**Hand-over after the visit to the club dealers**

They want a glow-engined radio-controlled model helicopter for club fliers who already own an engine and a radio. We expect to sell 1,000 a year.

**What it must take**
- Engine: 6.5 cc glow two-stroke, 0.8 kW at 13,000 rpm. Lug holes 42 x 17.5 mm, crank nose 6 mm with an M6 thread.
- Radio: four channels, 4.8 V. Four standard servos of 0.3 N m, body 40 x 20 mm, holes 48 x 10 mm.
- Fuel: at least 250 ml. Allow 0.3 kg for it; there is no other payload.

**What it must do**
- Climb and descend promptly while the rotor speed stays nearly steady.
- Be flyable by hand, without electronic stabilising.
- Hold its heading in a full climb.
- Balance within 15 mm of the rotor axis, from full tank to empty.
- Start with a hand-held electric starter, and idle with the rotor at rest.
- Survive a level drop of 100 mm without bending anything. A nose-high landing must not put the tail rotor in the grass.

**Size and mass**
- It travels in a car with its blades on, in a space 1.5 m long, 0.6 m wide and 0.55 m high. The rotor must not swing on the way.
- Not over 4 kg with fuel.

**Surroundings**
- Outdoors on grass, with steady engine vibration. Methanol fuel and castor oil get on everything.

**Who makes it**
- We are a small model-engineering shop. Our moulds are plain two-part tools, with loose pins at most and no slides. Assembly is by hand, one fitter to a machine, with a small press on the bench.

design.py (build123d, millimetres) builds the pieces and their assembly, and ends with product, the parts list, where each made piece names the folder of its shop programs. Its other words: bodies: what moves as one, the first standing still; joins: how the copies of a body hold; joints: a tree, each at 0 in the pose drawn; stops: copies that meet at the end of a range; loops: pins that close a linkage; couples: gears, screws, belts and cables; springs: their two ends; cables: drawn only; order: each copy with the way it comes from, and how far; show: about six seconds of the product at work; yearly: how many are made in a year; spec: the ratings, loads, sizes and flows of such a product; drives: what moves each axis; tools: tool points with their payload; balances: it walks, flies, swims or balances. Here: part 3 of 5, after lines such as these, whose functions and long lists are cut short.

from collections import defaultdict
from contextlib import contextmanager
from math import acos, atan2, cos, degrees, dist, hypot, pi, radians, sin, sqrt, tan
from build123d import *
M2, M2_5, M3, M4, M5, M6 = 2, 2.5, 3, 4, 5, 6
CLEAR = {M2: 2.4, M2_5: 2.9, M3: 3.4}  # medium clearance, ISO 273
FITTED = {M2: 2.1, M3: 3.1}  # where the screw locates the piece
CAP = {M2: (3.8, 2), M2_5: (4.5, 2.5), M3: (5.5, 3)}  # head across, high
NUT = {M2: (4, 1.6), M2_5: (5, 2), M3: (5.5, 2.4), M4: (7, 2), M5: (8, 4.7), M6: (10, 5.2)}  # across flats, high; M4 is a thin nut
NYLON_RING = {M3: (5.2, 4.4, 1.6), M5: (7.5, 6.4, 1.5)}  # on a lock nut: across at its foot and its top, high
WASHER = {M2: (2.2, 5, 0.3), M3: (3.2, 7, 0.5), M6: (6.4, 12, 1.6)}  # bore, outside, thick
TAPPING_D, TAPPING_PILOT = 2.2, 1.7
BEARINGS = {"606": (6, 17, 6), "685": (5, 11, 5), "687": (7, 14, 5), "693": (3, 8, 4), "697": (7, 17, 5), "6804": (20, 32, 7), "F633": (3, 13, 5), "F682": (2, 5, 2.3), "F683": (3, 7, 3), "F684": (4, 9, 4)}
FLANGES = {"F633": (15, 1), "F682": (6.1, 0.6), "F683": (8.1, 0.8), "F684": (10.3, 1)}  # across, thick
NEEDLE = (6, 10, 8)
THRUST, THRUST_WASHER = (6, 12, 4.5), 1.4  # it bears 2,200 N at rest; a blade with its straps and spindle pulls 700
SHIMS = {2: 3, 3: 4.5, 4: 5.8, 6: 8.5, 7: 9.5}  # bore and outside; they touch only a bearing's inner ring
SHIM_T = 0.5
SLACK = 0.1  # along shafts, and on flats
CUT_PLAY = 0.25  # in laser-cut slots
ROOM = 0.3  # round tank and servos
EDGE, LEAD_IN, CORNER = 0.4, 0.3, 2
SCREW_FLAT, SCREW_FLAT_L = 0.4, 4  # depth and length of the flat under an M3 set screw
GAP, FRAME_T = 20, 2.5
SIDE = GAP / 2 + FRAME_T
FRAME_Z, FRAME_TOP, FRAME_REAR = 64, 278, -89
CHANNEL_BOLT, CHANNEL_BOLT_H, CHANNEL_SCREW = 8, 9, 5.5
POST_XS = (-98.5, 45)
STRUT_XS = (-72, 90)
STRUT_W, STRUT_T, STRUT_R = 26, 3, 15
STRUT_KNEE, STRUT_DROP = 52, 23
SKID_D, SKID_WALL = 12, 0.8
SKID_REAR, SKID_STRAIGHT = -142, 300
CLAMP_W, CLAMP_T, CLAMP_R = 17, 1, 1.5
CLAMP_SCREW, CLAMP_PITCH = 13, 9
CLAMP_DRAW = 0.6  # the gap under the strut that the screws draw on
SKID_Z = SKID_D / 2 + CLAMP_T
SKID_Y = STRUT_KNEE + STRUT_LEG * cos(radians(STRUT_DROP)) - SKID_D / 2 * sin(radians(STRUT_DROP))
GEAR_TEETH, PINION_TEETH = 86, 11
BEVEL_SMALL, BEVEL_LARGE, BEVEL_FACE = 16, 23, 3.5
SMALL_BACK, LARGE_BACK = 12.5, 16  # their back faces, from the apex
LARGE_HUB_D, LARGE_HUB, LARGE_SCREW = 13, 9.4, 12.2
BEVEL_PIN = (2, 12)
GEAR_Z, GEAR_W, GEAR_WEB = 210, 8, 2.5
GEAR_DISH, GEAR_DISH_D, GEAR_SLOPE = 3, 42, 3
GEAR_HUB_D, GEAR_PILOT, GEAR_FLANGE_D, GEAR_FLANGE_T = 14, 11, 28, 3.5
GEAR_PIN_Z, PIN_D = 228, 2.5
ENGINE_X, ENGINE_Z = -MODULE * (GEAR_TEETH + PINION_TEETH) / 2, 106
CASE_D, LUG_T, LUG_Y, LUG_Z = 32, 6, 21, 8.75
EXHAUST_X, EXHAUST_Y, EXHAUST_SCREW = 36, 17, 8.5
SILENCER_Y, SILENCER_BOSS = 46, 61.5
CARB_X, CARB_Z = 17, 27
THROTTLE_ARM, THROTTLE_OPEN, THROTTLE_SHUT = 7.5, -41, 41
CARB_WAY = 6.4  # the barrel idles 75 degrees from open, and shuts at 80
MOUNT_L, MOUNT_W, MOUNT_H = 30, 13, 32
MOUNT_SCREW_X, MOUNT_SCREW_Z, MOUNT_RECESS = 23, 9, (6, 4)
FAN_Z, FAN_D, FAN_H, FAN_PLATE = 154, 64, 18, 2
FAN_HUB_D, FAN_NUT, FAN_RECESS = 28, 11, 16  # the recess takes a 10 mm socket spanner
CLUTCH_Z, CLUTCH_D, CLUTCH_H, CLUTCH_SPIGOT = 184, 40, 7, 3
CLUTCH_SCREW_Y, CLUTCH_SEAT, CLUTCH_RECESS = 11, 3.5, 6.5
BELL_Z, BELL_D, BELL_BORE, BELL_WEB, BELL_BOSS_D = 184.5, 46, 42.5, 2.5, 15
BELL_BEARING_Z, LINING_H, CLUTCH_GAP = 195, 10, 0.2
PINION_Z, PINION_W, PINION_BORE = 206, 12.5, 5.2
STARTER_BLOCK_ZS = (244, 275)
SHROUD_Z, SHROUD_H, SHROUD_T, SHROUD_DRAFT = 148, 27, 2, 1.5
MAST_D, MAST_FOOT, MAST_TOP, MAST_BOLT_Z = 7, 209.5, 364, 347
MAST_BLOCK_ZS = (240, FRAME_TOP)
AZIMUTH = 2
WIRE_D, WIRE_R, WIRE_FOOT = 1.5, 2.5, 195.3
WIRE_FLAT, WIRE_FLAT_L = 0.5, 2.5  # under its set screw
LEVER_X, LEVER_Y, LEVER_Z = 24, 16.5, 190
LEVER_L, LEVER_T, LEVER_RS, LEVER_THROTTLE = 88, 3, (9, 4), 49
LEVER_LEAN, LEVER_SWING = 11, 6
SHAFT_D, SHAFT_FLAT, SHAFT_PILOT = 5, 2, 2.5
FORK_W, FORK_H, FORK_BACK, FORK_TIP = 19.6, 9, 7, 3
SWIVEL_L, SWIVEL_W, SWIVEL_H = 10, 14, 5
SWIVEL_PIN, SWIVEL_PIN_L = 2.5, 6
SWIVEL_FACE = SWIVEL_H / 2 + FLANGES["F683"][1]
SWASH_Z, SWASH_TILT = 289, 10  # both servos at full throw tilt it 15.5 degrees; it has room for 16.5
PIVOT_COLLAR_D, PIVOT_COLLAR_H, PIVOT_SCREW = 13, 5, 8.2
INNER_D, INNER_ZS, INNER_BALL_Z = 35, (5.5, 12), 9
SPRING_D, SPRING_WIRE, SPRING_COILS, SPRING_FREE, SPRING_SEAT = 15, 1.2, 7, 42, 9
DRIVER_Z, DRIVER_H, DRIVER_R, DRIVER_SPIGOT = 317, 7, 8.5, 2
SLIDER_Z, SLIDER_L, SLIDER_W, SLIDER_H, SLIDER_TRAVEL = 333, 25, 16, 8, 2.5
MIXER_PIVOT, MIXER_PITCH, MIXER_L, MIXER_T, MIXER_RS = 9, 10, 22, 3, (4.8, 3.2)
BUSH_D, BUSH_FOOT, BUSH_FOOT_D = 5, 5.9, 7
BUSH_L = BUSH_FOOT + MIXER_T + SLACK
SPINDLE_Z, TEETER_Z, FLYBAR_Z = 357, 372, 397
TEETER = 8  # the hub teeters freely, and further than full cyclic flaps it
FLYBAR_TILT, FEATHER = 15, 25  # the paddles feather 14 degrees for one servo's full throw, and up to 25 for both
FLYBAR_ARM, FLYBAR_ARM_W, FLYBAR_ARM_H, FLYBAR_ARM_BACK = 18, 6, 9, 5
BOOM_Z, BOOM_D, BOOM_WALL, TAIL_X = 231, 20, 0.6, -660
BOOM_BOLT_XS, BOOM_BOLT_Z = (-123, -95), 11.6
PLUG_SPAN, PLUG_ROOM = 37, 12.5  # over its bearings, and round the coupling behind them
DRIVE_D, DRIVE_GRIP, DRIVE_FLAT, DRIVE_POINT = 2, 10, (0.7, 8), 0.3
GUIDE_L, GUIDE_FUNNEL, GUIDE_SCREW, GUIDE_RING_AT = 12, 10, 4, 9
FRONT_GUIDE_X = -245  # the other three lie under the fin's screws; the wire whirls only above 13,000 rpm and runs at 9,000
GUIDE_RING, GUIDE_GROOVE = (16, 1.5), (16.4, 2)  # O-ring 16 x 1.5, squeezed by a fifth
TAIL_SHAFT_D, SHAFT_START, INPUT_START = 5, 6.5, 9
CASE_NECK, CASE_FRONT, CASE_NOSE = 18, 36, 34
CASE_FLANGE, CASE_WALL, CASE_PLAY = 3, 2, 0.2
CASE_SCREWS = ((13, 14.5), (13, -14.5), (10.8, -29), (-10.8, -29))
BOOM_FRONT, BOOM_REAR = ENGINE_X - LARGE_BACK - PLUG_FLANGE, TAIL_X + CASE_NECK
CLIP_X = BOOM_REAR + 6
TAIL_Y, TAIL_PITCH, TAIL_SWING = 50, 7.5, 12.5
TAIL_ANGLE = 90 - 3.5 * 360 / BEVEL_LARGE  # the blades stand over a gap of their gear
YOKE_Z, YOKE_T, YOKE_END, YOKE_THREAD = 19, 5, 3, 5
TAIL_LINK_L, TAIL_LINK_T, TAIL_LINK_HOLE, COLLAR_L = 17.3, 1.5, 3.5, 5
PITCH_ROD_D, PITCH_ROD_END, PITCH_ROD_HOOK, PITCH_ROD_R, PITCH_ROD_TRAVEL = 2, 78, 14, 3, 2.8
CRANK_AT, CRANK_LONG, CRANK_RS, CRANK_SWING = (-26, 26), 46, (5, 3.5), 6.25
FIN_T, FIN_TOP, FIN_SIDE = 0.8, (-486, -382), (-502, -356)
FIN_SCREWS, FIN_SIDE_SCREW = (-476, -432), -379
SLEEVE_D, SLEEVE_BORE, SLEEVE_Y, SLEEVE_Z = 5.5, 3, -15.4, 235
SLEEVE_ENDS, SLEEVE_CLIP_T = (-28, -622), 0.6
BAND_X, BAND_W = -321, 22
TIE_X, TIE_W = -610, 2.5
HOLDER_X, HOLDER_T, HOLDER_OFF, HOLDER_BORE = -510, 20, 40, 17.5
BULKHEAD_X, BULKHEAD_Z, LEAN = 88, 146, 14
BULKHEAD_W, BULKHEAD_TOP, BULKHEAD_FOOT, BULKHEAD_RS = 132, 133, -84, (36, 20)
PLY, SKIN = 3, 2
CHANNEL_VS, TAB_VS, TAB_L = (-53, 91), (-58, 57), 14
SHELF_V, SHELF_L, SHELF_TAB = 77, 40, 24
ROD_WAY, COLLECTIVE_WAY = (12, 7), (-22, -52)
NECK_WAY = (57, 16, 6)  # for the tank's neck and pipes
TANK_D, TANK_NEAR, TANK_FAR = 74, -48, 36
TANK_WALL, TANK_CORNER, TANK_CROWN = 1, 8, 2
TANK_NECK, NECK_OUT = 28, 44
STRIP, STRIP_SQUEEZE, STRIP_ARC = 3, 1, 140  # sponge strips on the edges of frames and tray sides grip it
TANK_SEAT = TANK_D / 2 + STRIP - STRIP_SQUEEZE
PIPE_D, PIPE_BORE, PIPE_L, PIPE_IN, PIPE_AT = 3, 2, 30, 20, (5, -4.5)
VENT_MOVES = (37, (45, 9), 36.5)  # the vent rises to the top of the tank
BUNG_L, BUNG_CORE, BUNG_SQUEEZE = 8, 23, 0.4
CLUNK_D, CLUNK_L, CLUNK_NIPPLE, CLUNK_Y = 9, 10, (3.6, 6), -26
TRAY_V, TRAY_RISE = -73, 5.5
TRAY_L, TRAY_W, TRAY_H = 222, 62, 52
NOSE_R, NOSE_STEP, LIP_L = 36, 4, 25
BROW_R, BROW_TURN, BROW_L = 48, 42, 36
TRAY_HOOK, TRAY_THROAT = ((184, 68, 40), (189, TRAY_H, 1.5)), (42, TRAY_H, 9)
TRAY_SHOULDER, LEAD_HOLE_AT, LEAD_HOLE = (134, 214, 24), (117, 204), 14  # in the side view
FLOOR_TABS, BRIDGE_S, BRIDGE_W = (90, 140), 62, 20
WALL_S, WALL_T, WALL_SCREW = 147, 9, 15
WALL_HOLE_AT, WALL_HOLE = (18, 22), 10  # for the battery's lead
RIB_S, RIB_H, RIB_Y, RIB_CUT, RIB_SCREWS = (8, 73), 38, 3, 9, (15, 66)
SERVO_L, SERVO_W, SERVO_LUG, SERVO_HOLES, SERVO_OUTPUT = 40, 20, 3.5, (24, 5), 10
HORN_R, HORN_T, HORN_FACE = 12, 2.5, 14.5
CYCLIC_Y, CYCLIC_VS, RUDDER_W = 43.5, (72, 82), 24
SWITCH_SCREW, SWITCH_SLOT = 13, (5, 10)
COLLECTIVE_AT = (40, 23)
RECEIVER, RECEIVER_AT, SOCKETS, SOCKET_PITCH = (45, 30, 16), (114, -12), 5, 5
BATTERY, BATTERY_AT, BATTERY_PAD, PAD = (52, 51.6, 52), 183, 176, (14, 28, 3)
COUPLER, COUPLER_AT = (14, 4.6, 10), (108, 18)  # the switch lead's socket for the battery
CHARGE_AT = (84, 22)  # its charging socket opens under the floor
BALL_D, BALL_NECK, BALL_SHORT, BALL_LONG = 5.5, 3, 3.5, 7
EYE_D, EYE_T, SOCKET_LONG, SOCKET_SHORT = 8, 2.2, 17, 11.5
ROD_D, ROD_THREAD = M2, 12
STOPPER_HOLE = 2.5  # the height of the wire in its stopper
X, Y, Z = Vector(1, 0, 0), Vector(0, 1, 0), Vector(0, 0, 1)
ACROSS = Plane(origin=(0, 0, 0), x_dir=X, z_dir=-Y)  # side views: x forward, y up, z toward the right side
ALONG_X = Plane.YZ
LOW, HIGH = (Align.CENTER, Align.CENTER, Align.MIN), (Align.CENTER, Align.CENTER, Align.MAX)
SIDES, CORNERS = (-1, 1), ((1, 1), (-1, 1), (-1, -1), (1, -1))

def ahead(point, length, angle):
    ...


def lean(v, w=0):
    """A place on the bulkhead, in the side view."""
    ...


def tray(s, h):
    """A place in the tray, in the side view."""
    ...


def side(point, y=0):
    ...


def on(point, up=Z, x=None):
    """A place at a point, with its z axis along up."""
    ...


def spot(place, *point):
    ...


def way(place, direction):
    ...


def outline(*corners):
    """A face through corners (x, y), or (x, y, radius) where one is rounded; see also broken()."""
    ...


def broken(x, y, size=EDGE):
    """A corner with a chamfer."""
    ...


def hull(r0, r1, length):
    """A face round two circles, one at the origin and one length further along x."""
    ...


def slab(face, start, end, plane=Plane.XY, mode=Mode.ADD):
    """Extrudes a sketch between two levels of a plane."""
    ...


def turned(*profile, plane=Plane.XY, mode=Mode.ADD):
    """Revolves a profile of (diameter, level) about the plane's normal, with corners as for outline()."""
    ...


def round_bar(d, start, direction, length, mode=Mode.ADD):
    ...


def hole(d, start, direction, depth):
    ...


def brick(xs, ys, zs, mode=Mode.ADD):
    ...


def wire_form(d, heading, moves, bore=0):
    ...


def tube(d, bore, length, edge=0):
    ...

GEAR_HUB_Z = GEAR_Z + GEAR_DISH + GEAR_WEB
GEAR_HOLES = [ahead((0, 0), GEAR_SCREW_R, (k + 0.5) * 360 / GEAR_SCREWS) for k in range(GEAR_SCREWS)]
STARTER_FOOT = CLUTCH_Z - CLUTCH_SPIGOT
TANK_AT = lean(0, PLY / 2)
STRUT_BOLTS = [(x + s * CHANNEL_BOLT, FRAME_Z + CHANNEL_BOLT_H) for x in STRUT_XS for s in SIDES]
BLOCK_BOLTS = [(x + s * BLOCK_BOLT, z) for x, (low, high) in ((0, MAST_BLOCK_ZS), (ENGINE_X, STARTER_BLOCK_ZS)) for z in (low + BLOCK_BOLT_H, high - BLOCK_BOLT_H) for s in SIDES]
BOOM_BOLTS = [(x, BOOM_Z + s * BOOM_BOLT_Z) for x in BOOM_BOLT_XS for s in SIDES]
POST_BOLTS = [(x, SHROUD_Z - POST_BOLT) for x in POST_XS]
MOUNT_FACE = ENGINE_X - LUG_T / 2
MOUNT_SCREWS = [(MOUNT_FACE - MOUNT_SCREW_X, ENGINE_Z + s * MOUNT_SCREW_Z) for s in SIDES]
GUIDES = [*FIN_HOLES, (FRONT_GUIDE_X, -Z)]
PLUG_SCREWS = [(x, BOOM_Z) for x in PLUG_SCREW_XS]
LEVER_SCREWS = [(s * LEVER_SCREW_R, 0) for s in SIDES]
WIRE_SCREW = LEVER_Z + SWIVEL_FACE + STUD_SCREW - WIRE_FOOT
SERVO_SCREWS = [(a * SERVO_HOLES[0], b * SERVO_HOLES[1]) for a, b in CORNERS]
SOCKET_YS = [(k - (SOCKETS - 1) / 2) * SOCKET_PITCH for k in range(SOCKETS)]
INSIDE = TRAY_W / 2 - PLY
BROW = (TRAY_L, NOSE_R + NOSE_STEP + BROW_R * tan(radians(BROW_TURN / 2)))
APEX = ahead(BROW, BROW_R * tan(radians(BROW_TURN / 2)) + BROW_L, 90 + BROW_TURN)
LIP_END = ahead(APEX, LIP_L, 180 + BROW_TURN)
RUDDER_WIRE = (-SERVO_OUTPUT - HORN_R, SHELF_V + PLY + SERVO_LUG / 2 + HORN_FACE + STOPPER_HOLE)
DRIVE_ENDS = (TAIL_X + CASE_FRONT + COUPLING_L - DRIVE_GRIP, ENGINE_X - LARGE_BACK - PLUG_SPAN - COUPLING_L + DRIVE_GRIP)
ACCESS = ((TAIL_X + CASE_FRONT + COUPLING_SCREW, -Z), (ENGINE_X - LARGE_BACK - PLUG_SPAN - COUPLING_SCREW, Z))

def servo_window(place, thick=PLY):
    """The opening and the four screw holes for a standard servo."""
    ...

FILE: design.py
def make_bulkhead():
    """Its x points to the left side, its y up."""
    half, tank, (top_r, foot_r) = BULKHEAD_W / 2, TANK_D / 2 + ROOM, BULKHEAD_RS
    window = [(TANK_NEAR - ROOM, tank, TANK_CORNER - 2), (TANK_FAR + ROOM, tank, TANK_CORNER - 2), (TANK_FAR + ROOM, NECK_WAY[1], 1), NECK_WAY]
    with BuildPart() as part:
        with BuildSketch():
            add(outline((half, BULKHEAD_FOOT, foot_r), (half, BULKHEAD_TOP, top_r), (-half, BULKHEAD_TOP, top_r), (-half, BULKHEAD_FOOT, foot_r)))
            add(outline(*window, *[(x, -v, r) for x, v, r in window[::-1]]), mode=Mode.SUBTRACT)
            with Locations(*[(s * (INSIDE + PLY / 2), v) for s in SIDES for v in TAB_VS]):
                Rectangle(PLY + CUT_PLAY, TAB_L + CUT_PLAY, mode=Mode.SUBTRACT)
            with Locations((0, SHELF_V + PLY / 2)):
                Rectangle(TAB_L + CUT_PLAY, PLY + CUT_PLAY, mode=Mode.SUBTRACT)
            with Locations(*[(0, v + s * CHANNEL_SCREW) for v in CHANNEL_VS for s in SIDES]):
                Circle(CLEAR[M3] / 2, mode=Mode.SUBTRACT)
            with Locations(RUDDER_WIRE, COLLECTIVE_WAY):
                SlotOverall(*ROD_WAY, rotation=90, mode=Mode.SUBTRACT)
        extrude(amount=PLY)
        for s, v in zip(SIDES, CYCLIC_VS):
            servo_window(Pos(s * CYCLIC_Y, v) * Rot(0, 0, 90))
    return part.part


def make_tray_side():
    """In the side view."""
    tab = lambda v: (lean(v + TAB_L / 2, PLY), lean(v + TAB_L / 2), lean(v - TAB_L / 2), lean(v - TAB_L / 2, PLY))
    notch = lambda s, length, h, depth: (tray(s - length / 2, h), tray(s - length / 2, h + depth), tray(s + length / 2, h + depth), tray(s + length / 2, h))
    rounded = lambda s, h, r: (*tray(s, h), r)
    floor = [tray(0, 0), *[p for s in FLOOR_TABS for p in notch(s, TAB_L + CUT_PLAY, 0, SKIN)]]
    nose = [rounded(TRAY_L, 0, NOSE_R), rounded(*BROW, BROW_R), tray(*APEX), tray(*LIP_END), *[rounded(*p) for p in TRAY_HOOK]]
    top = [*notch(BRIDGE_S, BRIDGE_W + CUT_PLAY, TRAY_H, -PLY)[::-1], rounded(*TRAY_THROAT), TRAY_SHOULDER, lean(SHELF_V, SHELF_L)]
    shelf = [lean(SHELF_V + up, SHELF_TAB + s * TAB_L / 2) for up, s in ((0, 1), (PLY, 1), (PLY, -1), (0, -1))]
    with BuildPart() as part:
        with BuildSketch():
            add(outline(*floor, *nose, *top, *shelf, lean(SHELF_V, PLY), *tab(TAB_VS[1]), *tab(TAB_VS[0])))
            with Locations(TANK_AT):
                Circle(TANK_SEAT, mode=Mode.SUBTRACT)
            with Locations(LEAD_HOLE_AT):
                Circle(LEAD_HOLE / 2, mode=Mode.SUBTRACT)
        extrude(amount=PLY)
    return part.part


def tray_floor_flat(length):
    with BuildSketch() as sketch:
        Rectangle(length, 2 * INSIDE, align=(Align.MIN, Align.CENTER))
        with Locations(*[(s, 0) for s in FLOOR_TABS]):
            Rectangle(TAB_L, TRAY_W)
        with Locations(CHARGE_AT):
            Rectangle(COUPLER[2] + SLACK, COUPLER[1] + SLACK, mode=Mode.SUBTRACT)
        with Locations(*[(WALL_S + WALL_T / 2, s * WALL_SCREW) for s in SIDES], *[(s, RIB_Y) for s in RIB_SCREWS]):
            Circle(CLEAR[M2] / 2, mode=Mode.SUBTRACT)
    return sketch.sketch


def make_tray_floor():
    """One skin, steamed round the nose."""
    start, inner = TRAY_L - NOSE_R, (TRAY_L - SKIN, BROW[1] - SKIN * tan(radians(BROW_TURN / 2)))
    nose = outline((start, 0), (TRAY_L, 0, NOSE_R), (*BROW, BROW_R), APEX, ahead(APEX, SKIN, 180 + BROW_TURN), (*inner, BROW_R - SKIN), (TRAY_L - SKIN, SKIN, NOSE_R - SKIN), (start, SKIN))
    with BuildPart() as part:
        slab(tray_floor_flat(start), 0, SKIN)
        slab(nose, -INSIDE, INSIDE, ACROSS)
    return part.part


def make_nose_lip():
    with BuildPart() as part:
        brick((SKIN, LIP_L), (-INSIDE, INSIDE), (0, SKIN))
    return part.part


def make_tray_wall():
    """It shuts the battery in, and is screwed on from below. Its x runs across the tray, its y up."""
    half = INSIDE - CUT_PLAY
    with BuildPart() as part:
        with BuildSketch():
            add(outline((-half, SKIN), (half, SKIN), (half, TRAY_H), (-half, TRAY_H)))
            with Locations(WALL_HOLE_AT):
                Circle(WALL_HOLE / 2, mode=Mode.SUBTRACT)
        extrude(amount=WALL_T)
        for s in SIDES:
            hole(TAPPING_PILOT, (s * WALL_SCREW, SKIN, WALL_T / 2), Y, WALL_T)
    return part.part


def make_tray_bridge():
    """It carries the switch."""
    with BuildPart() as part:
        with BuildSketch():
            Rectangle(BRIDGE_W, TRAY_W)
            Rectangle(*SWITCH_SLOT, mode=Mode.SUBTRACT)
            with Locations(*[(0, s * SWITCH_SCREW) for s in SIDES]):
                Circle(CLEAR[M2] / 2, mode=Mode.SUBTRACT)
        extrude(amount=PLY)
    return part.part


def make_servo_rib():
    """It is screwed on from below, and comes out with its servo: forward under the bridge, and up."""
    rear, front = RIB_S
    with BuildPart() as part:
        slab(outline((rear, SKIN), (front, SKIN), (front, RIB_H, PLY), (rear + RIB_CUT, RIB_H, PLY), (rear, RIB_H - RIB_CUT + 1, PLY)), 0, WALL_T)
        servo_window(Pos(*COLLECTIVE_AT), WALL_T)
        for s in RIB_SCREWS:
            hole(TAPPING_PILOT, (s, SKIN, WALL_T / 2), Y, WALL_T)
    return part.part


def make_servo_shelf():
    """Its x points forward from the bulkhead's rear face."""
    with BuildPart() as part:
        with BuildSketch():
            add(outline((PLY, -TRAY_W / 2), (SHELF_L, -TRAY_W / 2, CORNER), (SHELF_L, TRAY_W / 2, CORNER), (PLY, TRAY_W / 2)))
            Rectangle(PLY, TAB_L, align=(Align.MIN, Align.CENTER))
            with Locations(*[(SHELF_TAB, s * (INSIDE + PLY)) for s in SIDES]):
                Rectangle(TAB_L + CUT_PLAY, 2 * PLY, mode=Mode.SUBTRACT)
        extrude(amount=PLY)
        servo_window(Pos(RUDDER_W, 0) * Rot(0, 0, 90))
    return part.part


def make_foam_pad():
    with BuildPart() as part:
        Box(*PAD, align=LOW)
    return part.part


def tank_body(wall):
    """Its z points to the left side."""
    d, neck, corner = TANK_D - 2 * wall, TANK_NECK - 2 * wall, TANK_CORNER - wall
    with BuildPart() as part:
        turned((0, TANK_NEAR + wall), (d, TANK_NEAR + TANK_CROWN + wall, corner), (d, TANK_FAR - TANK_CROWN - wall, corner), (neck, TANK_FAR - wall, TANK_WALL + wall), (neck, NECK_OUT), (0, NECK_OUT))
    return part.part


def make_tank():
    outside, room = tank_body(0), tank_body(TANK_WALL)
    with BuildPart() as part:
        add(outside)
        add(room, mode=Mode.SUBTRACT)
    return part.part


def make_tank_pipe():
    return tube(PIPE_D, PIPE_BORE, PIPE_L)


def make_vent_pipe():
    return wire_form(PIPE_D, 0, VENT_MOVES, PIPE_BORE)


def make_clunk():
    """A weight that keeps the end of the fuel hose in the fuel."""
    nipple, length = CLUNK_NIPPLE
    with BuildPart() as part:
        turned((PIPE_BORE, 0), broken(CLUNK_D, 0, 1), broken(CLUNK_D, CLUNK_L, 1), (nipple, CLUNK_L), broken(nipple, CLUNK_L + length, LEAD_IN), (PIPE_BORE, CLUNK_L + length))
    return part.part


def make_rod(length):
    """A push rod with M2 at both ends."""
    return tube(ROD_D, 0, length)


# ---------------------------------------------------------------- Bought parts, to their catalogue sizes


def make_cap_screw(d, length):
    across, high = CAP[d]
    with BuildPart() as part:
        turned((0, -length), (0.76 * d, -length), (d, 0.12 * d - length), (d, 0), (across, 0), (across, 0.9 * high), (0.91 * across, high), (0, high))
        with BuildSketch(Plane.XY.offset(high)):
            RegularPolygon(0.4 * d, 6, major_radius=False)
        extrude(amount=-0.55 * high, mode=Mode.SUBTRACT)
    return part.part

def make_button_screw(length):
    with BuildPart() as part:
        turned((0, -length), (2.3, -length), (3, 0.36 - length), (3, 0), (5.7, 0), (5.7, 0.25), (5.2, 0.66), (4, 1.25), (2.3, 1.65), (0, 1.65))
        with BuildSketch(Plane.XY.offset(1.65)):
            RegularPolygon(0.95, 6, major_radius=False)
        extrude(amount=-1, mode=Mode.SUBTRACT)
    return part.part


def make_tapping_screw(length):
    with BuildPart() as part:
        turned((0, -length), (0.4, -length), (TAPPING_D, 1.76 - length), (TAPPING_D, 0), (4.2, 0), (4.2, 1.06), (2.8, 1.83), (0, 1.83))
        brick((-1.1, 1.1), (-0.25, 0.25), (1, 2), Mode.SUBTRACT)
        brick((-0.25, 0.25), (-1.1, 1.1), (1, 2), Mode.SUBTRACT)
    return part.part


def make_set_screw(d, length):
    with BuildPart() as part:
        turned((0, -length), (0.76 * d, -length), (d, 0.12 * d - length), (d, 0), (0, 0))
        with BuildSketch():
            RegularPolygon(0.24 * d, 6, major_radius=False)
        extrude(amount=-0.39 * length, mode=Mode.SUBTRACT)
    return part.part


def make_nut(d, locking=False):
    flats, high = NUT[d]
    with BuildPart() as part:
        with BuildSketch():
            RegularPolygon(flats / 2, 6, major_radius=False)
        extrude(amount=high)
        if locking:
            foot, top, ring = NYLON_RING[d]
            turned((0, high), (foot, high), (top, high + ring), (0, high + ring))
        hole(d, (0, 0, 0), Z, 2 * high)
    return part.part


def make_washer(d):
    bore, outside, thick = WASHER[d]
    return tube(outside, bore, thick)


def make_shim(d):
    return tube(SHIMS[d], d + 0.1, SHIM_T)


def make_dowel(d, length):
    return tube(d, 0, length, d / 10)


def make_guide_ring():
    bore, cord = GUIDE_RING
    with BuildPart() as part:
        Torus((bore + cord) / 2, cord / 2)
    return part.part


def make_needle_bearing():
    bore, outside, length = NEEDLE
    return tube(outside, bore + 0.04, length, 0.3)


def make_thrust_ring():
    """The shaft washer with the balls."""
    bore, outside, width = THRUST
    return tube(outside - 0.2, bore, width - THRUST_WASHER)


def make_thrust_washer():
    bore, outside, _ = THRUST
    return tube(outside, bore + 0.2, THRUST_WASHER)


def make_frame_spacer():
    with BuildPart() as part:
        with BuildSketch():
            RegularPolygon(NUT[M3][0] / 2, 6, major_radius=False)
            Circle(M3 / 2, mode=Mode.SUBTRACT)
        extrude(amount=GAP)
    return part.part


def make_tank_strip():
    """Bent round the tank, which lies along z."""
    with BuildPart() as part:
        with BuildSketch(Plane.XZ.rotated((0, 0, -STRIP_ARC / 2))):
            with Locations((TANK_SEAT - STRIP / 2, 0)):
                Rectangle(STRIP, STRIP)
        revolve(axis=Axis.Z, revolution_arc=STRIP_ARC)
    return part.part


def ring_split(name):
    bore, outside, _ = BEARINGS[name]
    return round(bore + 0.32 * (outside - bore), 1)


def make_inner_ring(name):
    return tube(ring_split(name), BEARINGS[name][0], BEARINGS[name][2])


def make_outer_ring(name):
    """With its balls, and its shields set back from the faces; a flange lies at z = 0."""
    (bore, outside, width), inside = BEARINGS[name], ring_split(name) + 0.1
    land = outside - 0.25 * (outside - bore)
    with BuildPart() as part:
        turned((inside, 0.3), (land, 0.3), (land, 0), (outside, 0), (outside, width), (land, width), (land, width - 0.3), (inside, width - 0.3))
        if name in FLANGES:
            across, thick = FLANGES[name]
            turned((land, 0), (across, 0), (across, thick), (land, thick))
    return part.part


def make_link_ball(stand):
    """It stands on z = 0."""
    with BuildPart() as part:
        with Locations((0, 0, stand)):
            Sphere(BALL_D / 2)
        Cylinder(BALL_NECK / 2, stand + BALL_SHORT, align=LOW)
        if stand > BALL_SHORT:
            turned((0, 0), (5, 0), (5, 1.5), (BALL_NECK, stand - BALL_SHORT), (0, stand - BALL_SHORT))
        hole(2.1, (0, 0, 0), Z, stand + BALL_SHORT)
    return part.part


def make_link_socket(length):
    """Its eye lies round the origin, and its shank along x."""
    with BuildPart() as part:
        Cylinder(EYE_D / 2, EYE_T)
        turned((0, 3), (EYE_T, 3), (4.6, 6.5), (4.6, length - 2), (3.8, length), (0, length), plane=ALONG_X)
        Sphere(BALL_D / 2 + 0.03, mode=Mode.SUBTRACT)
        hole(ROD_D, (5, 0, 0), X, length)
    return part.part


def make_engine():
    """A 6.5 cc two-stroke. The crankshaft stands on z, the cylinder points along x, the exhaust along y."""
    washer = FAN_Z - ENGINE_Z - 4
    with BuildPart() as part:
        turned((0, -20), (27, -20), (27, -18), (CASE_D, -18), (CASE_D, 12), (21, 17), (19, washer - 8), (22, washer - 7), (22, washer - 0.2), (0, washer - 0.2))
        brick((-LUG_T / 2, LUG_T / 2), (-24.5, 24.5), (-14, 14))
        fins = [p for k in range(9) for p in ((24, 28 + 3 * k), (32, 28 + 3 * k), (32, 29.4 + 3 * k), (24, 29.4 + 3 * k))]
        turned((0, 0), (27, 0), (27, 26), (24, 26), *fins, (24, 56), (0, 56), plane=ALONG_X)
        slab(outline((17, 21, 3), (-17, 21, 3), (-17, -21, 3), (17, -21, 3)), 55.5, 70.5, ALONG_X)
        for y in (-12, -7.2, -2.4, 2.4, 7.2, 12):
            brick((61, 71), (y - 1.2, y + 1.2), (-22, 22), Mode.SUBTRACT)
        hole(12, (61, 0, 0), X, 10)
        turned((0, 61), (8, 61), (8, 70), (4, 70), (4, 73), (2, 73), (2, 77), (0, 77), plane=ALONG_X)  # glow plug, 1/4-32
        brick((EXHAUST_X - 6, EXHAUST_X + 6), (0, EXHAUST_Y), (-12, 12))
        round_bar(13, (0, 0, CARB_Z), X, 11)
        turned((0, -9), (25, -9), (25, -3.9), (12.06, -3.9), (12.06, washer), (0, washer), mode=Mode.SUBTRACT)
        hole(9, (7, 0, CARB_Z), X, 5)
        hole(9, (EXHAUST_X, EXHAUST_Y, 0), -Y, 6)
        for a in (-1, 1):
            hole(3, (EXHAUST_X, EXHAUST_Y, a * EXHAUST_SCREW), -Y, 9)
            for b in (-1, 1):
                hole(3.2, (-LUG_T / 2, a * LUG_Y, b * LUG_Z), X, LUG_T)
    return part.part


def make_crankshaft():
    top = FAN_Z - ENGINE_Z
    with BuildPart() as part:
        turned((0, -8.8), (24, -8.8), (24, -4), (12, -4), (12, top - 4), (20, top - 4), (20, top), (6, top), (6, top + 20), (0, top + 20))
    return part.part


def make_carburettor():
    """Its barrel lies along y; the needle and the fuel nipple are on the left side."""
    with BuildPart() as part:
        brick((-6, 6), (-10, 10), (-7, 7))
        turned((0, -10), (9, -10), (9, 6), (11, 10), (0, 10), plane=ALONG_X)
        turned((0, 10), (7, 10), (7, 20), (3.5, 20), (3.5, 28), (7, 28), (7, 33), (0, 33), plane=Plane.ZX)
        round_bar(3.5, (0, 15, 0), X + Y, 12)
        hole(CARB_WAY, (-10, 0, 0), X, 20)
        hole(10.06, (0, -10, 0), Y, 18)
    return part.part


def make_throttle_barrel():
    face = LEVER_Y + LEVER_T
    with BuildPart() as part:
        turned((0, -7.9), (10, -7.9), (10, 10), (5, 10), (5, face), (0, face), plane=ACROSS)
        slab(Rot(0, 0, 90) * hull(3.5, 2.6, THROTTLE_ARM), face - 3, face, ACROSS)
        hole(CARB_WAY, side(ahead((0, 0), -6, THROTTLE_OPEN)), side(ahead((0, 0), 1, THROTTLE_OPEN)), 12)
        hole(2, (0, -face, THROTTLE_ARM), Y, 3)
    return part.part


def make_silencer():
    """In the engine's axes."""
    axis = Plane(origin=(0, SILENCER_Y, 0), x_dir=Y, z_dir=X)
    with BuildPart() as part:
        turned((0, -62), (10, -62), (10, -42), (32, -28, 6), (32, 70, 10), (0, 70), plane=axis)
        brick((EXHAUST_X - 6, EXHAUST_X + 6), (EXHAUST_Y, SILENCER_BOSS), (-12, 12))
        round_bar(3.5, (56, SILENCER_Y, 14), Z, 9)
        turned((0, -62), (8, -62), (8, -41), (29, -27, 5), (29, 68.5, 9), (0, 68.5), plane=axis, mode=Mode.SUBTRACT)
        hole(9, (EXHAUST_X, EXHAUST_Y, 0), Y, SILENCER_Y - EXHAUST_Y)
        hole(2, (56, SILENCER_Y, 0), Z, 23)
        for s in (-1, 1):
            round_bar(6, (EXHAUST_X, EXHAUST_Y, s * EXHAUST_SCREW), Y, SILENCER_BOSS - EXHAUST_Y)
            hole(3.2, (EXHAUST_X, EXHAUST_Y, s * EXHAUST_SCREW), Y, SILENCER_BOSS - EXHAUST_Y)
    return part.part


def make_servo():
    """Its lugs, with their grommets, lie about z = 0; the output stands at +x."""
    with BuildPart() as part:
        slab(outline(*[(a * SERVO_L / 2, b * SERVO_W / 2, 1.5) for a, b in CORNERS]), -30, 8)
        chamfer(part.edges().group_by(Axis.Z)[0], 1)
        Box(SERVO_L + 14, SERVO_W - 1, SERVO_LUG - 1)
        round_bar(13, (SERVO_OUTPUT, 0, 8), Z, 1.5)
        for at in SERVO_SCREWS:
            round_bar(5.5, (*at, -SERVO_LUG / 2), Z, SERVO_LUG)
            hole(2.4, (*at, -SERVO_LUG / 2), Z, SERVO_LUG)
        hole(6.06, (SERVO_OUTPUT, 0, 9.5), -Z, 9.5)
        hole(12, (SERVO_OUTPUT, 0, 2.1), -Z, 2.2)
    return part.part


def make_servo_output():
    with BuildPart() as part:
        turned((0, 0), (11, 0), (11, 2), (6, 2), (6, HORN_FACE - 1.5), (0, HORN_FACE - 1.5))
        hole(2, (0, 0, HORN_FACE - 1.5), -Z, 6)
    return part.part


def make_servo_horn():
    with BuildPart() as part:
        with BuildSketch(Plane.XY.offset(HORN_FACE - HORN_T)):
            with PolarLocations(0, 4):
                add(hull(4.2, 2.8, HORN_R))
        extrude(amount=HORN_T)
        round_bar(9, (0, 0, 10), Z, HORN_FACE - 10)
        hole(6, (0, 0, 10), Z, HORN_FACE - 11.5)
        hole(2.2, (0, 0, 10), Z, 5)
        hole(FITTED[M2], (HORN_R, 0, 10), Z, 5)
    return part.part


def make_wire_stopper():
    """A barrel on an M2 stud that clamps the control wire."""
    with BuildPart() as part:
        turned((0, -5), (2, -5), (2, 0), (5, 0), (5, 5), (3.5, 5), (3.5, 7), (0, 7))
        hole(1.6, (-3, 0, STOPPER_HOLE), X, 6)
    return part.part


def make_rod_collar():
    with BuildPart() as part:
        add(tube(7, PITCH_ROD_D + 0.05, COLLAR_L, 0.3))
        hole(2, (0, 0, COLLAR_L / 2), X, 4)
    return part.part


def make_hose_clip():
    with BuildPart() as part:
        round_bar(BOOM_D + 1.4, (-4.5, 0, 0), X, 9)
        brick((-4.5, 4.5), (-6, 6), (7, 17))
        turned((0, -14), (8, -14), (8, -9), (5, -9), (5, 9), (0, 9), plane=Plane(origin=(0, 0, 14), x_dir=X, z_dir=-Y))
        hole(BOOM_D, (-5, 0, 0), X, 10)
    return part.part


def band(width):
    """Round the boom, which lies along z, and the control sleeve."""
    reach = hypot(SLEEVE_Y, SLEEVE_Z - BOOM_Z)
    with BuildPart() as part:
        slab(hull(BOOM_D / 2 + 0.7, SLEEVE_D / 2 + 0.7, reach), -width / 2, width / 2)
        hole(BOOM_D, (0, 0, -width / 2), Z, width)
        hole(SLEEVE_D, (reach, 0, -width / 2), Z, width)
    return part.part


def make_sleeve_band():
    return band(BAND_W)


def make_sleeve_tie():
    return band(TIE_W)


def make_sleeve_clip():
    """Under a bolt of the frame, at the origin; z points away from the frame."""
    at = (SLEEVE_Z - BOOM_Z - BOOM_BOLT_Z, -SLEEVE_Y - SIDE)
    with BuildPart() as part:
        brick((-4, 4), (at[0], 4), (0, SLEEVE_CLIP_T))
        round_bar(SLEEVE_D + 2 * SLEEVE_CLIP_T, (-4, *at), X, 8)
        brick((-5, 5), (-20, 5), (-2, 0), Mode.SUBTRACT)
        hole(SLEEVE_D, (-5, *at), X, 10)
        hole(3.2, (0, 0, 0), Z, 1)
    return part.part


def make_tank_bung():
    """Two lips seal in the neck; they and the holes for the pipes are squeezed by a fifth."""
    lip = TANK_NECK - 2 * TANK_WALL + 2 * BUNG_SQUEEZE
    lips = [p for z in (-BUNG_L, -BUNG_L / 2) for p in ((BUNG_CORE, z), (lip, z + 2), (lip, z + 3), (BUNG_CORE, z + 3))]
    with BuildPart() as part:
        turned((0, -BUNG_L), *lips, (BUNG_CORE, 0), (TANK_NECK + 1, 0), (TANK_NECK + 1, 2), (0, 2))
        for s in SIDES:
            hole(0.8 * PIPE_D, (s * PIPE_AT[0], PIPE_AT[1], -BUNG_L), Z, BUNG_L + 2)
    return part.part


def plug_section():
    return outline((-1.3, -4), (1.3, -4), (1.3, 3.2), (0.5, 4), (-1.3, 4))


def make_receiver():
    """Four servo sockets and the battery's in its rear face; one bevelled corner keys the plugs."""
    with BuildPart() as part:
        Box(*RECEIVER, align=LOW)
        for y in SOCKET_YS:
            slab(plug_section(), 0, 6, Plane(origin=(-RECEIVER[0] / 2, y, RECEIVER[2] / 2), x_dir=Y, z_dir=X), Mode.SUBTRACT)
    return part.part


def make_battery_socket():
    with BuildPart() as part:
        Box(*COUPLER, align=LOW)
        slab(plug_section(), 0, 6, ALONG_X.shift_origin((0, 0, COUPLER[2] / 2)).offset(-COUPLER[0] / 2), Mode.SUBTRACT)
    return part.part


def make_plug():
    with BuildPart() as part:
        slab(plug_section(), -7, 6, ALONG_X)
    return part.part


def make_battery():
    with BuildPart() as part:
        Box(*BATTERY, align=LOW)
        fillet(part.edges().filter_by(Axis.Y), BATTERY[0] / 4)
    return part.part


def make_switch():
    """Its plate lies under z = 0."""
    with BuildPart() as part:
        brick((-4, 4), (-SWITCH_SCREW - 3, SWITCH_SCREW + 3), (-2.5, 0))
        brick((-4, 4), (-9, 9), (-7, 0))
        round_bar(4, (0, 2, 0), Z, 7)
        for s in (-1, 1):
            hole(2, (0, s * SWITCH_SCREW, 0), -Z, 2.5)
    return part.part


# ---------------------------------------------------------------- Where each copy goes, in the order of assembly

# Screws in tapped metal and plain nuts are set with thread locker. Push rods are held by the grip of their nylon sockets.

places, bodies, joins, joints, loops, order, RODS = defaultdict(list), defaultdict(list), [], [], [], [], {}
open_groups = [order]


def put(piece, place, body="frame"):
    places[piece].append(place)
    bodies[body].append(copy := f"{piece}-{len(places[piece])}")
    return copy


def step(copies, *moves):
    """The copies come to their place by these moves, which are given from the place outward."""
    entry = {"put": [copies] if isinstance(copies, str) else list(copies)}
    if len(moves) == 1:
        entry.update({"from": moves[0].normalized(), "travel": moves[0].length})
    elif moves:
        entry["path"] = list(moves)
    open_groups[-1].append(entry)
    return copies


@contextmanager
def group(name, *moves):
    """What is put inside is built aside, and then comes in by these moves."""
    open_groups.append([])
    yield
    order.append({"group": name, "steps": open_groups.pop()})
    step("@" + name, *moves)


def join(a, b, how):
    joins.append([a, b, how])


def joint(name, kind, parent, at, axis, **more):
    joints.append({"name": name, "type": kind, "on": parent, "moves": name, "at": Vector(at), "axis": Vector(axis), **more})


def fasten(piece, points, out, travel, body="frame"):
    """Screws, nuts or washers that bear on these points and face out."""
    return step([put(piece, on(p, out), body) for p in points], out * travel)


def bolt(piece, nut, points, out, grip, body="frame"):
    """Through bolts with their heads on these points, and their nuts."""
    screws = fasten(piece, points, out, grip + 10, body)
    fasten(nut, [p - out * grip for p in points], -out, 7, body)
    return screws


def set_screw(piece, axis_point, out, radius, body):
    """Its tip bears on a shaft, radius from the axis."""
    return fasten(piece, [axis_point + out * (radius + float(piece.rpartition("x")[2]))], out, 8, body)[0]


def bearing(name, place, shaft_body, housing_body, *moves):
    return step([put(f"Bearing {name} inner", place, shaft_body), put(f"Bearing {name} outer", place, housing_body)], *moves)


def seat(rings, shaft, housing):
    for ring, piece in zip(rings, (shaft, housing)):
        if piece:
            join(ring, piece, "press")


def bearing_block(name, x, z, up, shaft_body, *moves):
    with group(name, *moves):
        block = step(put("Bearing block", on((x, 0, z), up, X)))
        rings = bearing("697", on((x, 0, z), up), shaft_body, "frame", -up * 10)
    seat(rings, None, block)
    return rings


def link_end(name, end, toward, socket):
    """A ball link: its socket belongs to the rod, and its ball to the body that it is screwed to."""
    body, face, out, stand = end
    along = (toward - face - out * stand).normalized()
    eye = Location(Plane(origin=face + out * stand, x_dir=along, z_dir=(out - along * out.dot(along)).normalized()))
    ball = "Link ball" if stand == BALL_SHORT else "Tall link ball"
    return [put(socket if stand == BALL_SHORT else "Tall ball socket", eye, name), put(ball, on(face, out), body)]


def link_screw(end):
    body, face, out, stand = end
    fasten("Screw M2x16" if stand == BALL_LONG else "Screw M2x12" if body.endswith("servo") else "Screw M2x10", [face + out * (stand + BALL_SHORT)], out, 16, body)


def link_rod(name, rod, a, b, socket):
    """The rod between two ball links, with its joint and its loop."""
    start, end = (face + out * stand for _, face, out, stand in (a, b))
    along = (end - start).normalized()
    RODS[rod] = length = 2 * round(((end - start).length - (20 if socket == "Ball socket" else 12)) / 2)
    joint(name, "ball", a[0], start, along)
    loops.append({"between": [name, b[0]], "at": end, "type": "ball", "axis": along})
    return put(rod, on((start + end - along * length) / 2, along), name), start, end, along


def link(name, rod, a, b, socket="Ball socket", comes=None):
    """A push rod with a ball link at each end; an end is (body, face, the way it looks, height of the ball)."""
    with group(name, comes or (a[2] + b[2]).normalized() * 25):
        copy, start, end, along = link_rod(name, rod, a, b, socket)
        step(copy)
        step(link_end(name, a, end, socket), -along * 12)
        step(link_end(name, b, start, socket), along * 12)
    link_screw(a)
    link_screw(b)


def servo(name, place, comes, low, high, wall=PLY, screw="Screw M2x10"):
    """A servo with its four screws; it comes from the side of its output (1) or of its bottom (-1)."""
    out, shaft = way(place, Z), spot(place, SERVO_OUTPUT, 0, 0)
    case, output = step([put("Servo", place), put("Servo output", on(shaft, out), name)], out * comes * 45)
    bolt(screw, "Nut M2", [spot(place, *at, comes * SERVO_LUG / 2) for at in SERVO_SCREWS], out * comes, SERVO_LUG + wall)
    joint(name, "hinge", "frame", shaft, out, range=[low, high])
    drives.append({"joint": name, "by": [case, output], "rated": 0.3, "peak": 0.3, "speed": 240})
    return output, shaft, out


def horn(name, output, shaft, out, arm):
    """With a nut under its arm, for the link's screw."""
    with group(name + " horn", out * 8):
        join(step(put("Servo horn", on(shaft, out, arm), name)), output, "press")  # on a spline
        fasten("Nut M2", [shaft + out * (HORN_FACE - HORN_T) + arm * HORN_R], -out, 4, name)
    fasten("Screw M2x6", [shaft + out * HORN_FACE], out, 8, name)
    return name, shaft + out * HORN_FACE + arm * HORN_R, out, BALL_SHORT


drives = []
ROTOR = Rot(0, 0, AZIMUTH)
RX, RY = way(ROTOR, X), way(ROTOR, Y)
CRANK = Vector(ENGINE_X, 0, 0)
ENGINE = Pos(ENGINE_X, 0, ENGINE_Z)
TAKE_OFF, TAIL = CRANK + Z * BOOM_Z, Vector(TAIL_X, 0, BOOM_Z)
FORWARD, UPWARD = side(ahead((0, 0), 1, LEAN)), side(ahead((0, 0), 1, 90 + LEAN))
BULKHEAD = on(side(lean(0)), FORWARD, Y)
TRAY_S, TRAY_UP = side(ahead((0, 0), 1, TRAY_RISE)), side(ahead((0, 0), 1, 90 + TRAY_RISE))
TRAY = on(side(tray(0, 0)), TRAY_UP, TRAY_S)
RING, BUSH_TOP = BEARINGS["693"][2], BUSH_L + WASHER[M3][2]
MAIN_RATIO, BEVEL_RATIO = GEAR_TEETH / PINION_TEETH, BEVEL_SMALL / BEVEL_LARGE

joint("mast", "hinge", "frame", Z * GEAR_Z, -Z)
joint("bell", "hinge", "frame", CRANK + Z * PINION_Z, Z)
joint("crank", "hinge", "frame", CRANK + Z * ENGINE_Z, Z)
joint("tail drive", "hinge", "frame", TAKE_OFF, -X)
joint("tail rotor", "hinge", "frame", TAIL, -Y)
joint("collective lever", "hinge", "frame", (LEVER_X, 0, LEVER_Z), Y, range=[-LEVER_SWING, LEVER_SWING])
joint("collective", "slide", "mast", Z * SLIDER_Z, Z, range=[-SLIDER_TRAVEL, SLIDER_TRAVEL])
joint("swivel", "turn-slide", "collective lever", Z * LEVER_Z, X, about=Y)
joint("swashplate", "ball", "mast", Z * SWASH_Z, Z, range={name: [-SWASH_TILT, SWASH_TILT] for name in ("tilt", "lean", "turn")})
joint("swash ring", "hinge", "swashplate", Z * SWASH_Z, Z)
joint("teeter", "hinge", "mast", Z * TEETER_Z, RY, range=[-TEETER, TEETER], holds_by="load")
joint("flybar tilt", "hinge", "mast", Z * FLYBAR_Z, RX, range=[-FLYBAR_TILT, FLYBAR_TILT], holds_by="load")
joint("flybar feather", "hinge", "flybar tilt", Z * FLYBAR_Z, RY, range=[-FEATHER, FEATHER])
joint("throttle", "hinge", "frame", spot(ENGINE, CARB_X, 0, CARB_Z), Y, range=[THROTTLE_OPEN, THROTTLE_SHUT])
joint("tail bellcrank", "hinge", "frame", TAIL + Vector(CRANK_AT), Z, range=[-CRANK_SWING, CRANK_SWING])
joint("pitch rod", "slide", "frame", TAIL, -Y, range=[-PITCH_ROD_TRAVEL, PITCH_ROD_TRAVEL])
joint("yoke", "hinge", "pitch rod", TAIL - Y * (TAIL_Y + YOKE_Z), -Y)
joint("holder", "slide", "frame", (HOLDER_X, 0, BOOM_Z), -X, range=[0, HOLDER_OFF], loose=True)
loops += [{"between": ["swivel", "collective"], "at": Z * (LEVER_Z + s * SWIVEL_H / 2), "axis": Z} for s in SIDES]
loops.append({"between": ["tail bellcrank", "pitch rod"], "at": TAIL + Vector(0, CRANK_AT[1], CASE_FLANGE + BUSH_FOOT + MIXER_T / 2), "axis": Z, "type": "slot", "along": X})


def engine_block(s):
    step(put("Engine block", on((MOUNT_FACE, s * SIDE, ENGINE_Z), s * Z, X)), s * Y * 15)
    fasten("Screw M3x16", [side(p, s * (SIDE + MOUNT_W - MOUNT_RECESS[1])) for p in MOUNT_SCREWS], s * Y, 22)


def tank_strip(y, toward, panel):
    join(step(put("Tank strip", on(side(TANK_AT, y), Y, toward)), -toward * 15), panel, "glue")


# 1. The left frame is held upright; the power unit, the mast and the boom are each pinned or screwed to it as they come
frames = [step(put("Side frame", on(Y * SIDE, -Y, X)))]
step([put("Frame spacer", on(side(p, GAP / 2), -Y, X)) for p in MOUNT_SCREWS], -Y * 15)
engine_block(1)
fasten("Screw M3x30", [side(p, SIDE) for p in BLOCK_BOLTS[4:]], Y, 35)

with group("power unit", -Y * 130):
    engine, crankshaft = step([put("Engine", ENGINE), put("Crankshaft", ENGINE, "crank")])
    carb = ENGINE * Pos(CARB_X, 0, CARB_Z)
    join(step([put("Carburettor", carb), put("Throttle barrel", carb, "throttle")], X * 12)[0], engine, "press")  # the engine's own screws clamp its spigot
    step(put("Lower shroud", Pos(ENGINE_X, 0, SHROUD_Z)), Z * 60)
    step([put("Shroud post", Pos(x, 0, SHROUD_Z)) for x in POST_XS], -Z * 20)
    step(put("Fan", Pos(ENGINE_X, 0, FAN_Z), "crank"), Z * 30)
    fasten("Washer M6", [CRANK + Z * (FAN_Z + FAN_NUT)], Z, 25, "crank")
    fasten("Nut M6", [CRANK + Z * (FAN_Z + FAN_NUT + WASHER[M6][2])], Z, 25, "crank")
    step(put("Upper shroud", Pos(ENGINE_X, 0, SHROUD_Z + SHROUD_T)), Z * 40)
    fasten("Screw M3x10", [Vector(x, 0, SHROUD_Z + 2 * SHROUD_T) for x in POST_XS], Z, 30)
    with group("clutch", Z * 15):
        clutch = step(put("Clutch", Pos(ENGINE_X, 0, CLUTCH_Z), "crank"))
        starter = step(put("Starter shaft", Pos(ENGINE_X, 0, STARTER_FOOT), "crank"), Z * 20)
        join(starter, clutch, "press")
    fasten("Screw M3x10", [CRANK + Vector(0, s * CLUTCH_SCREW_Y, CLUTCH_Z + CLUTCH_SEAT) for s in SIDES], Z, 15, "crank")
    with group("bell", Z * 120):
        meshed = Rot(0, 0, 180 - AZIMUTH * MAIN_RATIO)
        bell = step(put("Clutch bell", Pos(ENGINE_X, 0, BELL_Z), "bell"))
        lining = step(put("Clutch lining", Pos(ENGINE_X, 0, BELL_Z), "bell"), -Z * 15)
        seat(bearing("685", Pos(ENGINE_X, 0, BELL_BEARING_Z), "crank", "bell", -Z * 20), starter, bell)
        pinion = step(put("Pinion", Pos(ENGINE_X, 0, PINION_Z) * meshed, "bell"), Z * 10)
        front_small = step(put("Small bevel", on(TAKE_OFF, -Z, -X), "bell"), Z * 35)
        joins += [[lining, bell, "glue"], [pinion, bell, "press"], [front_small, pinion, "press"]]
        # The bell's web stands on the anvil; a ram through the block's bore presses the inner ring flush with the sleeve's end
        seat(bearing_block("sleeve block", ENGINE_X, STARTER_BLOCK_ZS[0], Z, "bell", Z * 60), pinion, None)
    with group("cone", Z * 40):
        # An anvil through the block's bore backs the inner ring; cone and block then slip onto the starter shaft as one
        rings = bearing_block("starter block", ENGINE_X, STARTER_BLOCK_ZS[1], -Z, "crank")
        seat(rings, step(put("Starter cone", Pos(ENGINE_X, 0, STARTER_BLOCK_ZS[1]), "crank"), Z * 30), None)

INNER, FLYBAR = ROTOR * Pos(0, 0, SWASH_Z + INNER_BALL_Z), ROTOR * Pos(0, 0, FLYBAR_Z)
FLYBAR_LINKS = ("swashplate", spot(INNER, -INNER_D / 2, 0, 0), -RX, BALL_LONG), ("flybar feather", spot(FLYBAR, -FLYBAR_ARM, -BALL_LONG, 0), RY, BALL_LONG)
flybar_rod, flybar_rod_foot, flybar_rod_top, flybar_rod_way = link_rod("flybar rod", "Flybar rod", *FLYBAR_LINKS, "Ball socket")
with group("mast", X * 3, -Y * 130):
    slider = step(put("Slider", ROTOR * Pos(0, 0, SLIDER_Z), "collective"))
    wire = step(put("Collective wire", on(Z * WIRE_FOOT, RX, RY), "collective"), -RY * 4.4, -Z * 20)
    join(wire, slider, "solder")
    mast = step(put("Mast", ROTOR * Pos(0, 0, MAST_FOOT), "mast"), Z * 135)
    step(put("Swash driver", ROTOR * Pos(0, 0, DRIVER_Z), "mast"), -Z * 135)
    set_screw("Set screw M3x4", Z * (DRIVER_Z + DRIVER_H / 2), RX, MAST_D / 2 - SCREW_FLAT, "mast")
    spring = step(put("Swash spring", Pos(0, 0, SWASH_Z + SPRING_SEAT), "mast"), -Z * 130)
    with group("swashplate", -Z * 115):
        outer = step(put("Swash outer ring", Pos(0, 0, SWASH_Z), "swash ring"))
        rings = bearing("6804", Pos(0, 0, SWASH_Z - BEARINGS["6804"][2] / 2), "swashplate", "swash ring", Z * 12)
        seat(rings, step(put("Swash inner ring", ROTOR * Pos(0, 0, SWASH_Z), "swashplate"), Z * 12), outer)
    step(put("Pivot ball", ROTOR * Pos(0, 0, SWASH_Z), "mast"), -Z * 105)
    set_screw("Set screw M3x3", Z * (SWASH_Z - PIVOT_SCREW), RX, MAST_D / 2, "mast")
    # The flybar rod's lower link goes on here: in the frame, the starter cone stands before its screw
    step(link_end("flybar rod", FLYBAR_LINKS[0], flybar_rod_top, "Ball socket"), -RX * 10)
    link_screw(FLYBAR_LINKS[0])
    for name, z, up, travel in (("upper", MAST_BLOCK_ZS[1], -Z, 90), ("lower", MAST_BLOCK_ZS[0], Z, 65)):
        ring, _ = bearing_block(name + " mast block", 0, z, up, "mast", -Z * travel)
        join(ring, mast, "press")  # a light push fit between collar and gear hub, left dry so that no compound reaches the wire
    with group("main gear", -Z * 50):
        step(put("Gear hub", ROTOR * Pos(0, 0, GEAR_HUB_Z), "mast"))
        gear = step(put("Main gear", ROTOR * Pos(0, 0, GEAR_Z), "mast"), -Z * 10)
        fasten("Button screw M3x6", [spot(ROTOR, *at, GEAR_Z + GEAR_DISH) for at in GEAR_HOLES], -Z, 10, "mast")
    join(step(put("Gear pin", on(Z * GEAR_PIN_Z - RX * GEAR_HUB_D / 2, RX), "mast"), RX * 45), mast, "press")
    with group("swivel", -Z * 12):
        swivel = step(put("Swivel", Pos(0, 0, LEVER_Z), "swivel"))
        for out in (Z, -Z):
            seat(bearing("F683", on(Z * LEVER_Z + out * SWIVEL_FACE, -out), "collective", "swivel", out * 8), None, swivel)
        for s in SIDES:
            join(step(put("Swivel dowel", on((0, s * (FORK_W / 2 - SWIVEL_PIN_L), LEVER_Z), s * Y), "swivel"), s * Y * 6), swivel, "press")
        step(put("Swivel pin", ROTOR * Pos(0, 0, LEVER_Z + SWIVEL_FACE), "collective"), Z * 14)
        fasten("Shim 3", [Z * (LEVER_Z - SWIVEL_FACE)], -Z, 8, "collective")
        fasten("Lock nut M3", [Z * (LEVER_Z - SWIVEL_FACE - SHIM_T)], -Z, 8, "collective")
    set_screw("Set screw M2x3", Z * (WIRE_FOOT + WIRE_SCREW), RX, WIRE_FLAT, "collective")
fasten("Screw M3x30", [side(p, SIDE) for p in BLOCK_BOLTS[:4]], Y, 35)

BLADE_WAY = side(ahead((0, 0), 1, 90 - TAIL_ANGLE))

with group("boom", -X * 4, -Y * 60):
    boom = step(put("Boom", Pos(BOOM_REAR, 0, BOOM_Z)))
    for x, out in GUIDES:
        place = on((x - GUIDE_SCREW, 0, BOOM_Z), X, out)
        with group(f"guide at {-x}", X * (BOOM_FRONT - x + GUIDE_L)):
            guide = step(put("Wire guide", place))
            ring = step(put("Guide ring", place * Pos(0, 0, GUIDE_RING_AT)), X * GUIDE_L)
        joins += [[ring, guide, "press"], [ring, boom, "press"]]
    fasten("Tapping screw 2.2x6.5", [Vector(FRONT_GUIDE_X, 0, BOOM_Z - BOOM_D / 2)], -Z, 10)
    with group("take-off", X * 580):
        plug = step(put("Take-off plug", on(TAKE_OFF - X * LARGE_BACK, -X, Z)))
        width = BEARINGS["685"][2]
        pairs = [bearing("685", on(TAKE_OFF - X * reach, -X), "tail drive", "frame", comes) for reach, comes in ((LARGE_BACK, X * 8), (LARGE_BACK + PLUG_SPAN - width, -X * 40))]
        shaft = step(put("Take-off shaft", on(TAKE_OFF, -X, Z), "tail drive"), -X * 80)
        for rings in pairs:
            seat(rings, shaft, plug)
        front_large = step(put("Take-off bevel", on(TAKE_OFF, -X, Z), "tail drive"), X * 15)
        pin = step(put("Bevel pin", Pos(TAKE_OFF - X * LARGE_SCREW - Z * BEVEL_PIN[1] / 2), "tail drive"), Z * 15)
        joins += [[pin, piece, "press"] for piece in (shaft, front_large)]
        step(put("Drive wire", on((DRIVE_ENDS[0], 0, BOOM_Z), X, Z), "tail drive"), -X * 30)
        set_screw("Set screw M3x4", Vector(ACCESS[1][0], 0, BOOM_Z), ACCESS[1][1], DRIVE_FLAT[0], "tail drive")
    join(plug, boom, "glue")
    clip = step(put("Hose clip", Pos(CLIP_X, 0, BOOM_Z)), -X * 15)
    with group("tail gearbox", -X * 40):
        cases = [step(put("Lower tail case", Pos(TAIL)))]
        with group("tail gears", Z * 20):
            tail_shaft = step(put("Tail shaft", on(TAIL - Y * SHAFT_START, -Y, BLADE_WAY), "tail rotor"))
            tail_rings = [bearing("685", on(TAIL - Y * reach, -Y), "tail rotor", "frame", -Y * 45) for reach in (LARGE_BACK, CASE_NOSE - width)]
            rear_large = step(put("Large bevel", on(TAIL, -Y, BLADE_WAY), "tail rotor"), Y * 15)
            set_screw("Set screw M3x4", TAIL - Y * LARGE_SCREW, BLADE_WAY, TAIL_SHAFT_D / 2 - SCREW_FLAT, "tail rotor")
            with group("tail input", X * 15):
                shaft = step(put("Tail input shaft", on(TAIL, X, -Z), "tail drive"))
                input_rings = [bearing("687", on(TAIL + X * reach, X), "tail drive", "frame", -X * 32) for reach in (CASE_FRONT - width, SMALL_BACK + SHIM_T)]
                fasten("Shim 7", [TAIL + X * (SMALL_BACK + SHIM_T)], -X, 8, "tail drive")
                rear_small = step(put("Small bevel", on(TAIL, X, -Y), "tail drive"), -X * 8)
                join(rear_small, shaft, "press")
        cases.append(step(put("Upper tail case", Pos(TAIL)), Z * 25))
        for rings, carrier in (*[(r, tail_shaft) for r in tail_rings], *[(r, shaft) for r in input_rings]):
            seat(rings, carrier, None)
            join(rings[1], cases[0], "clamp")
        bolt("Screw M2x8", "Nut M2", [TAIL + Vector(*at, CASE_FLANGE) for at in CASE_SCREWS], Z, 2 * CASE_FLANGE)
    joins += [[clip, boom, "clamp"], [boom, cases[0], "clamp"]]
    set_screw("Set screw M3x4", Vector(ACCESS[0][0], 0, BOOM_Z), ACCESS[0][1], DRIVE_FLAT[0], "tail drive")
fasten("Button screw M3x8", [side(p, SIDE) for p in PLUG_SCREWS], Y, 12)

# 2. The right frame closes the chassis
PIVOT = Vector(LEVER_X, 0, LEVER_Z)
frames.append(step(put("Side frame", on(-Y * GAP / 2, -Y, X)), -Y * 90))
fasten("Lock nut M3", [side(p, -SIDE) for p in BLOCK_BOLTS], -Y, 10)
joins += [[boom, frame, "clamp"] for frame in frames]
sleeve_bolt = BOOM_BOLTS[-1]
bolt("Screw M3x30", "Lock nut M3", [side(p, -SIDE) for p in POST_BOLTS + BOOM_BOLTS[:-1]], -Y, 2 * SIDE)
for x, bolts in zip(STRUT_XS, (STRUT_BOLTS[:2], STRUT_BOLTS[2:])):
    step(put("Channel", Pos(x, 0, FRAME_Z)), -Z * 20)
    bolt("Screw M3x30", "Lock nut M3", [side(p, -SIDE) for p in bolts], -Y, 2 * SIDE)
engine_block(-1)
sleeve_clip = step(put("Sleeve clip", on(side(sleeve_bolt, -SIDE), -Y, X)), -Y * 10)
bolt("Screw M3x30", "Lock nut M3", [side(sleeve_bolt, -SIDE - SLEEVE_CLIP_T)], -Y, 2 * SIDE + SLEEVE_CLIP_T)
fasten("Screw M3x12", [spot(ENGINE, LUG_T / 2, a * LUG_Y, b * LUG_Z) for a, b in CORNERS], X, 14)
silencer = step(put("Silencer", ENGINE), Y * 30)
fasten("Screw M3x50", [spot(ENGINE, EXHAUST_X, SILENCER_BOSS, s * EXHAUST_SCREW) for s in SIDES], Y, 55)
step(put("Collective fork", Pos(PIVOT), "collective lever"), X * 85)
step(put("Collective shaft", on(PIVOT, -Y, X), "collective lever"), -Y * 40)
set_screw("Set screw M3x4", PIVOT, X, SHAFT_FLAT, "collective lever")
LEVER = on(PIVOT - Y * LEVER_Y, -Y, X)
step(put("Collective lever", LEVER, "collective lever"), -Y * 10)
fasten("Screw M3x6", [spot(LEVER, *at, LEVER_T) for at in LEVER_SCREWS], -Y, 10, "collective lever")
for frame, s in zip(frames, (1, -1)):
    tank_strip(s * (SIDE - FRAME_T / 2), -FORWARD, frame)


def lever_ball(reach):
    return "collective lever", spot(LEVER, *ahead((0, 0), reach, LEVER_LEAN - 90), LEVER_T), -Y, BALL_SHORT


link("throttle rod", "Throttle rod", lever_ball(LEVER_THROTTLE), ("throttle", spot(carb, 0, -LEVER_Y - LEVER_T, THROTTLE_ARM), -Y, BALL_SHORT))

# 3. Landing gear, fin, brace and tail guard
for x in STRUT_XS:
    step(put("Strut", Pos(x, 0, FRAME_Z)), -Z * 20)
    fasten("Button screw M3x6", [Vector(x + s * CHANNEL_SCREW, 0, FRAME_Z - STRUT_T) for s in SIDES], -Z, 10)
for s in SIDES:
    down = Vector(0, s * cos(radians(STRUT_DROP)), -sin(radians(STRUT_DROP)))
    clamps = [on((x, s * SKID_Y, SKID_Z), s * X, down) for x in STRUT_XS]
    straps = step([put("Skid clamp", place) for place in clamps], down * 15)
    skid = step(put("Skid", on((SKID_REAR, s * SKID_Y, SKID_Z), -Y, X)), X * 250)
    joins += [[strap, skid, "clamp"] for strap in straps]
    bolt("Screw M2.5x10", "Nut M2.5", [spot(place, -CLAMP_SCREW, SKID_D / 2 + CLAMP_T, k * CLAMP_PITCH / 2) for place in clamps for k in SIDES], way(clamps[0], Y), STRUT_T + CLAMP_DRAW + 2 * CLAMP_T)
step(put("Fin", Pos(0, 0, BOOM_Z)), (Z - Y) * 20)
fasten("Tapping screw 2.2x6.5", [Vector(x, 0, BOOM_Z + BOOM_D / 2 + FIN_T) for x in FIN_SCREWS], Z, 10)
fasten("Tapping screw 2.2x6.5", [Vector(FIN_SIDE_SCREW, -BOOM_D / 2 - FIN_T, BOOM_Z)], -Y, 10)
step(put("Brace bracket", Pos(0, 0, BOOM_Z)), -Z * 15)
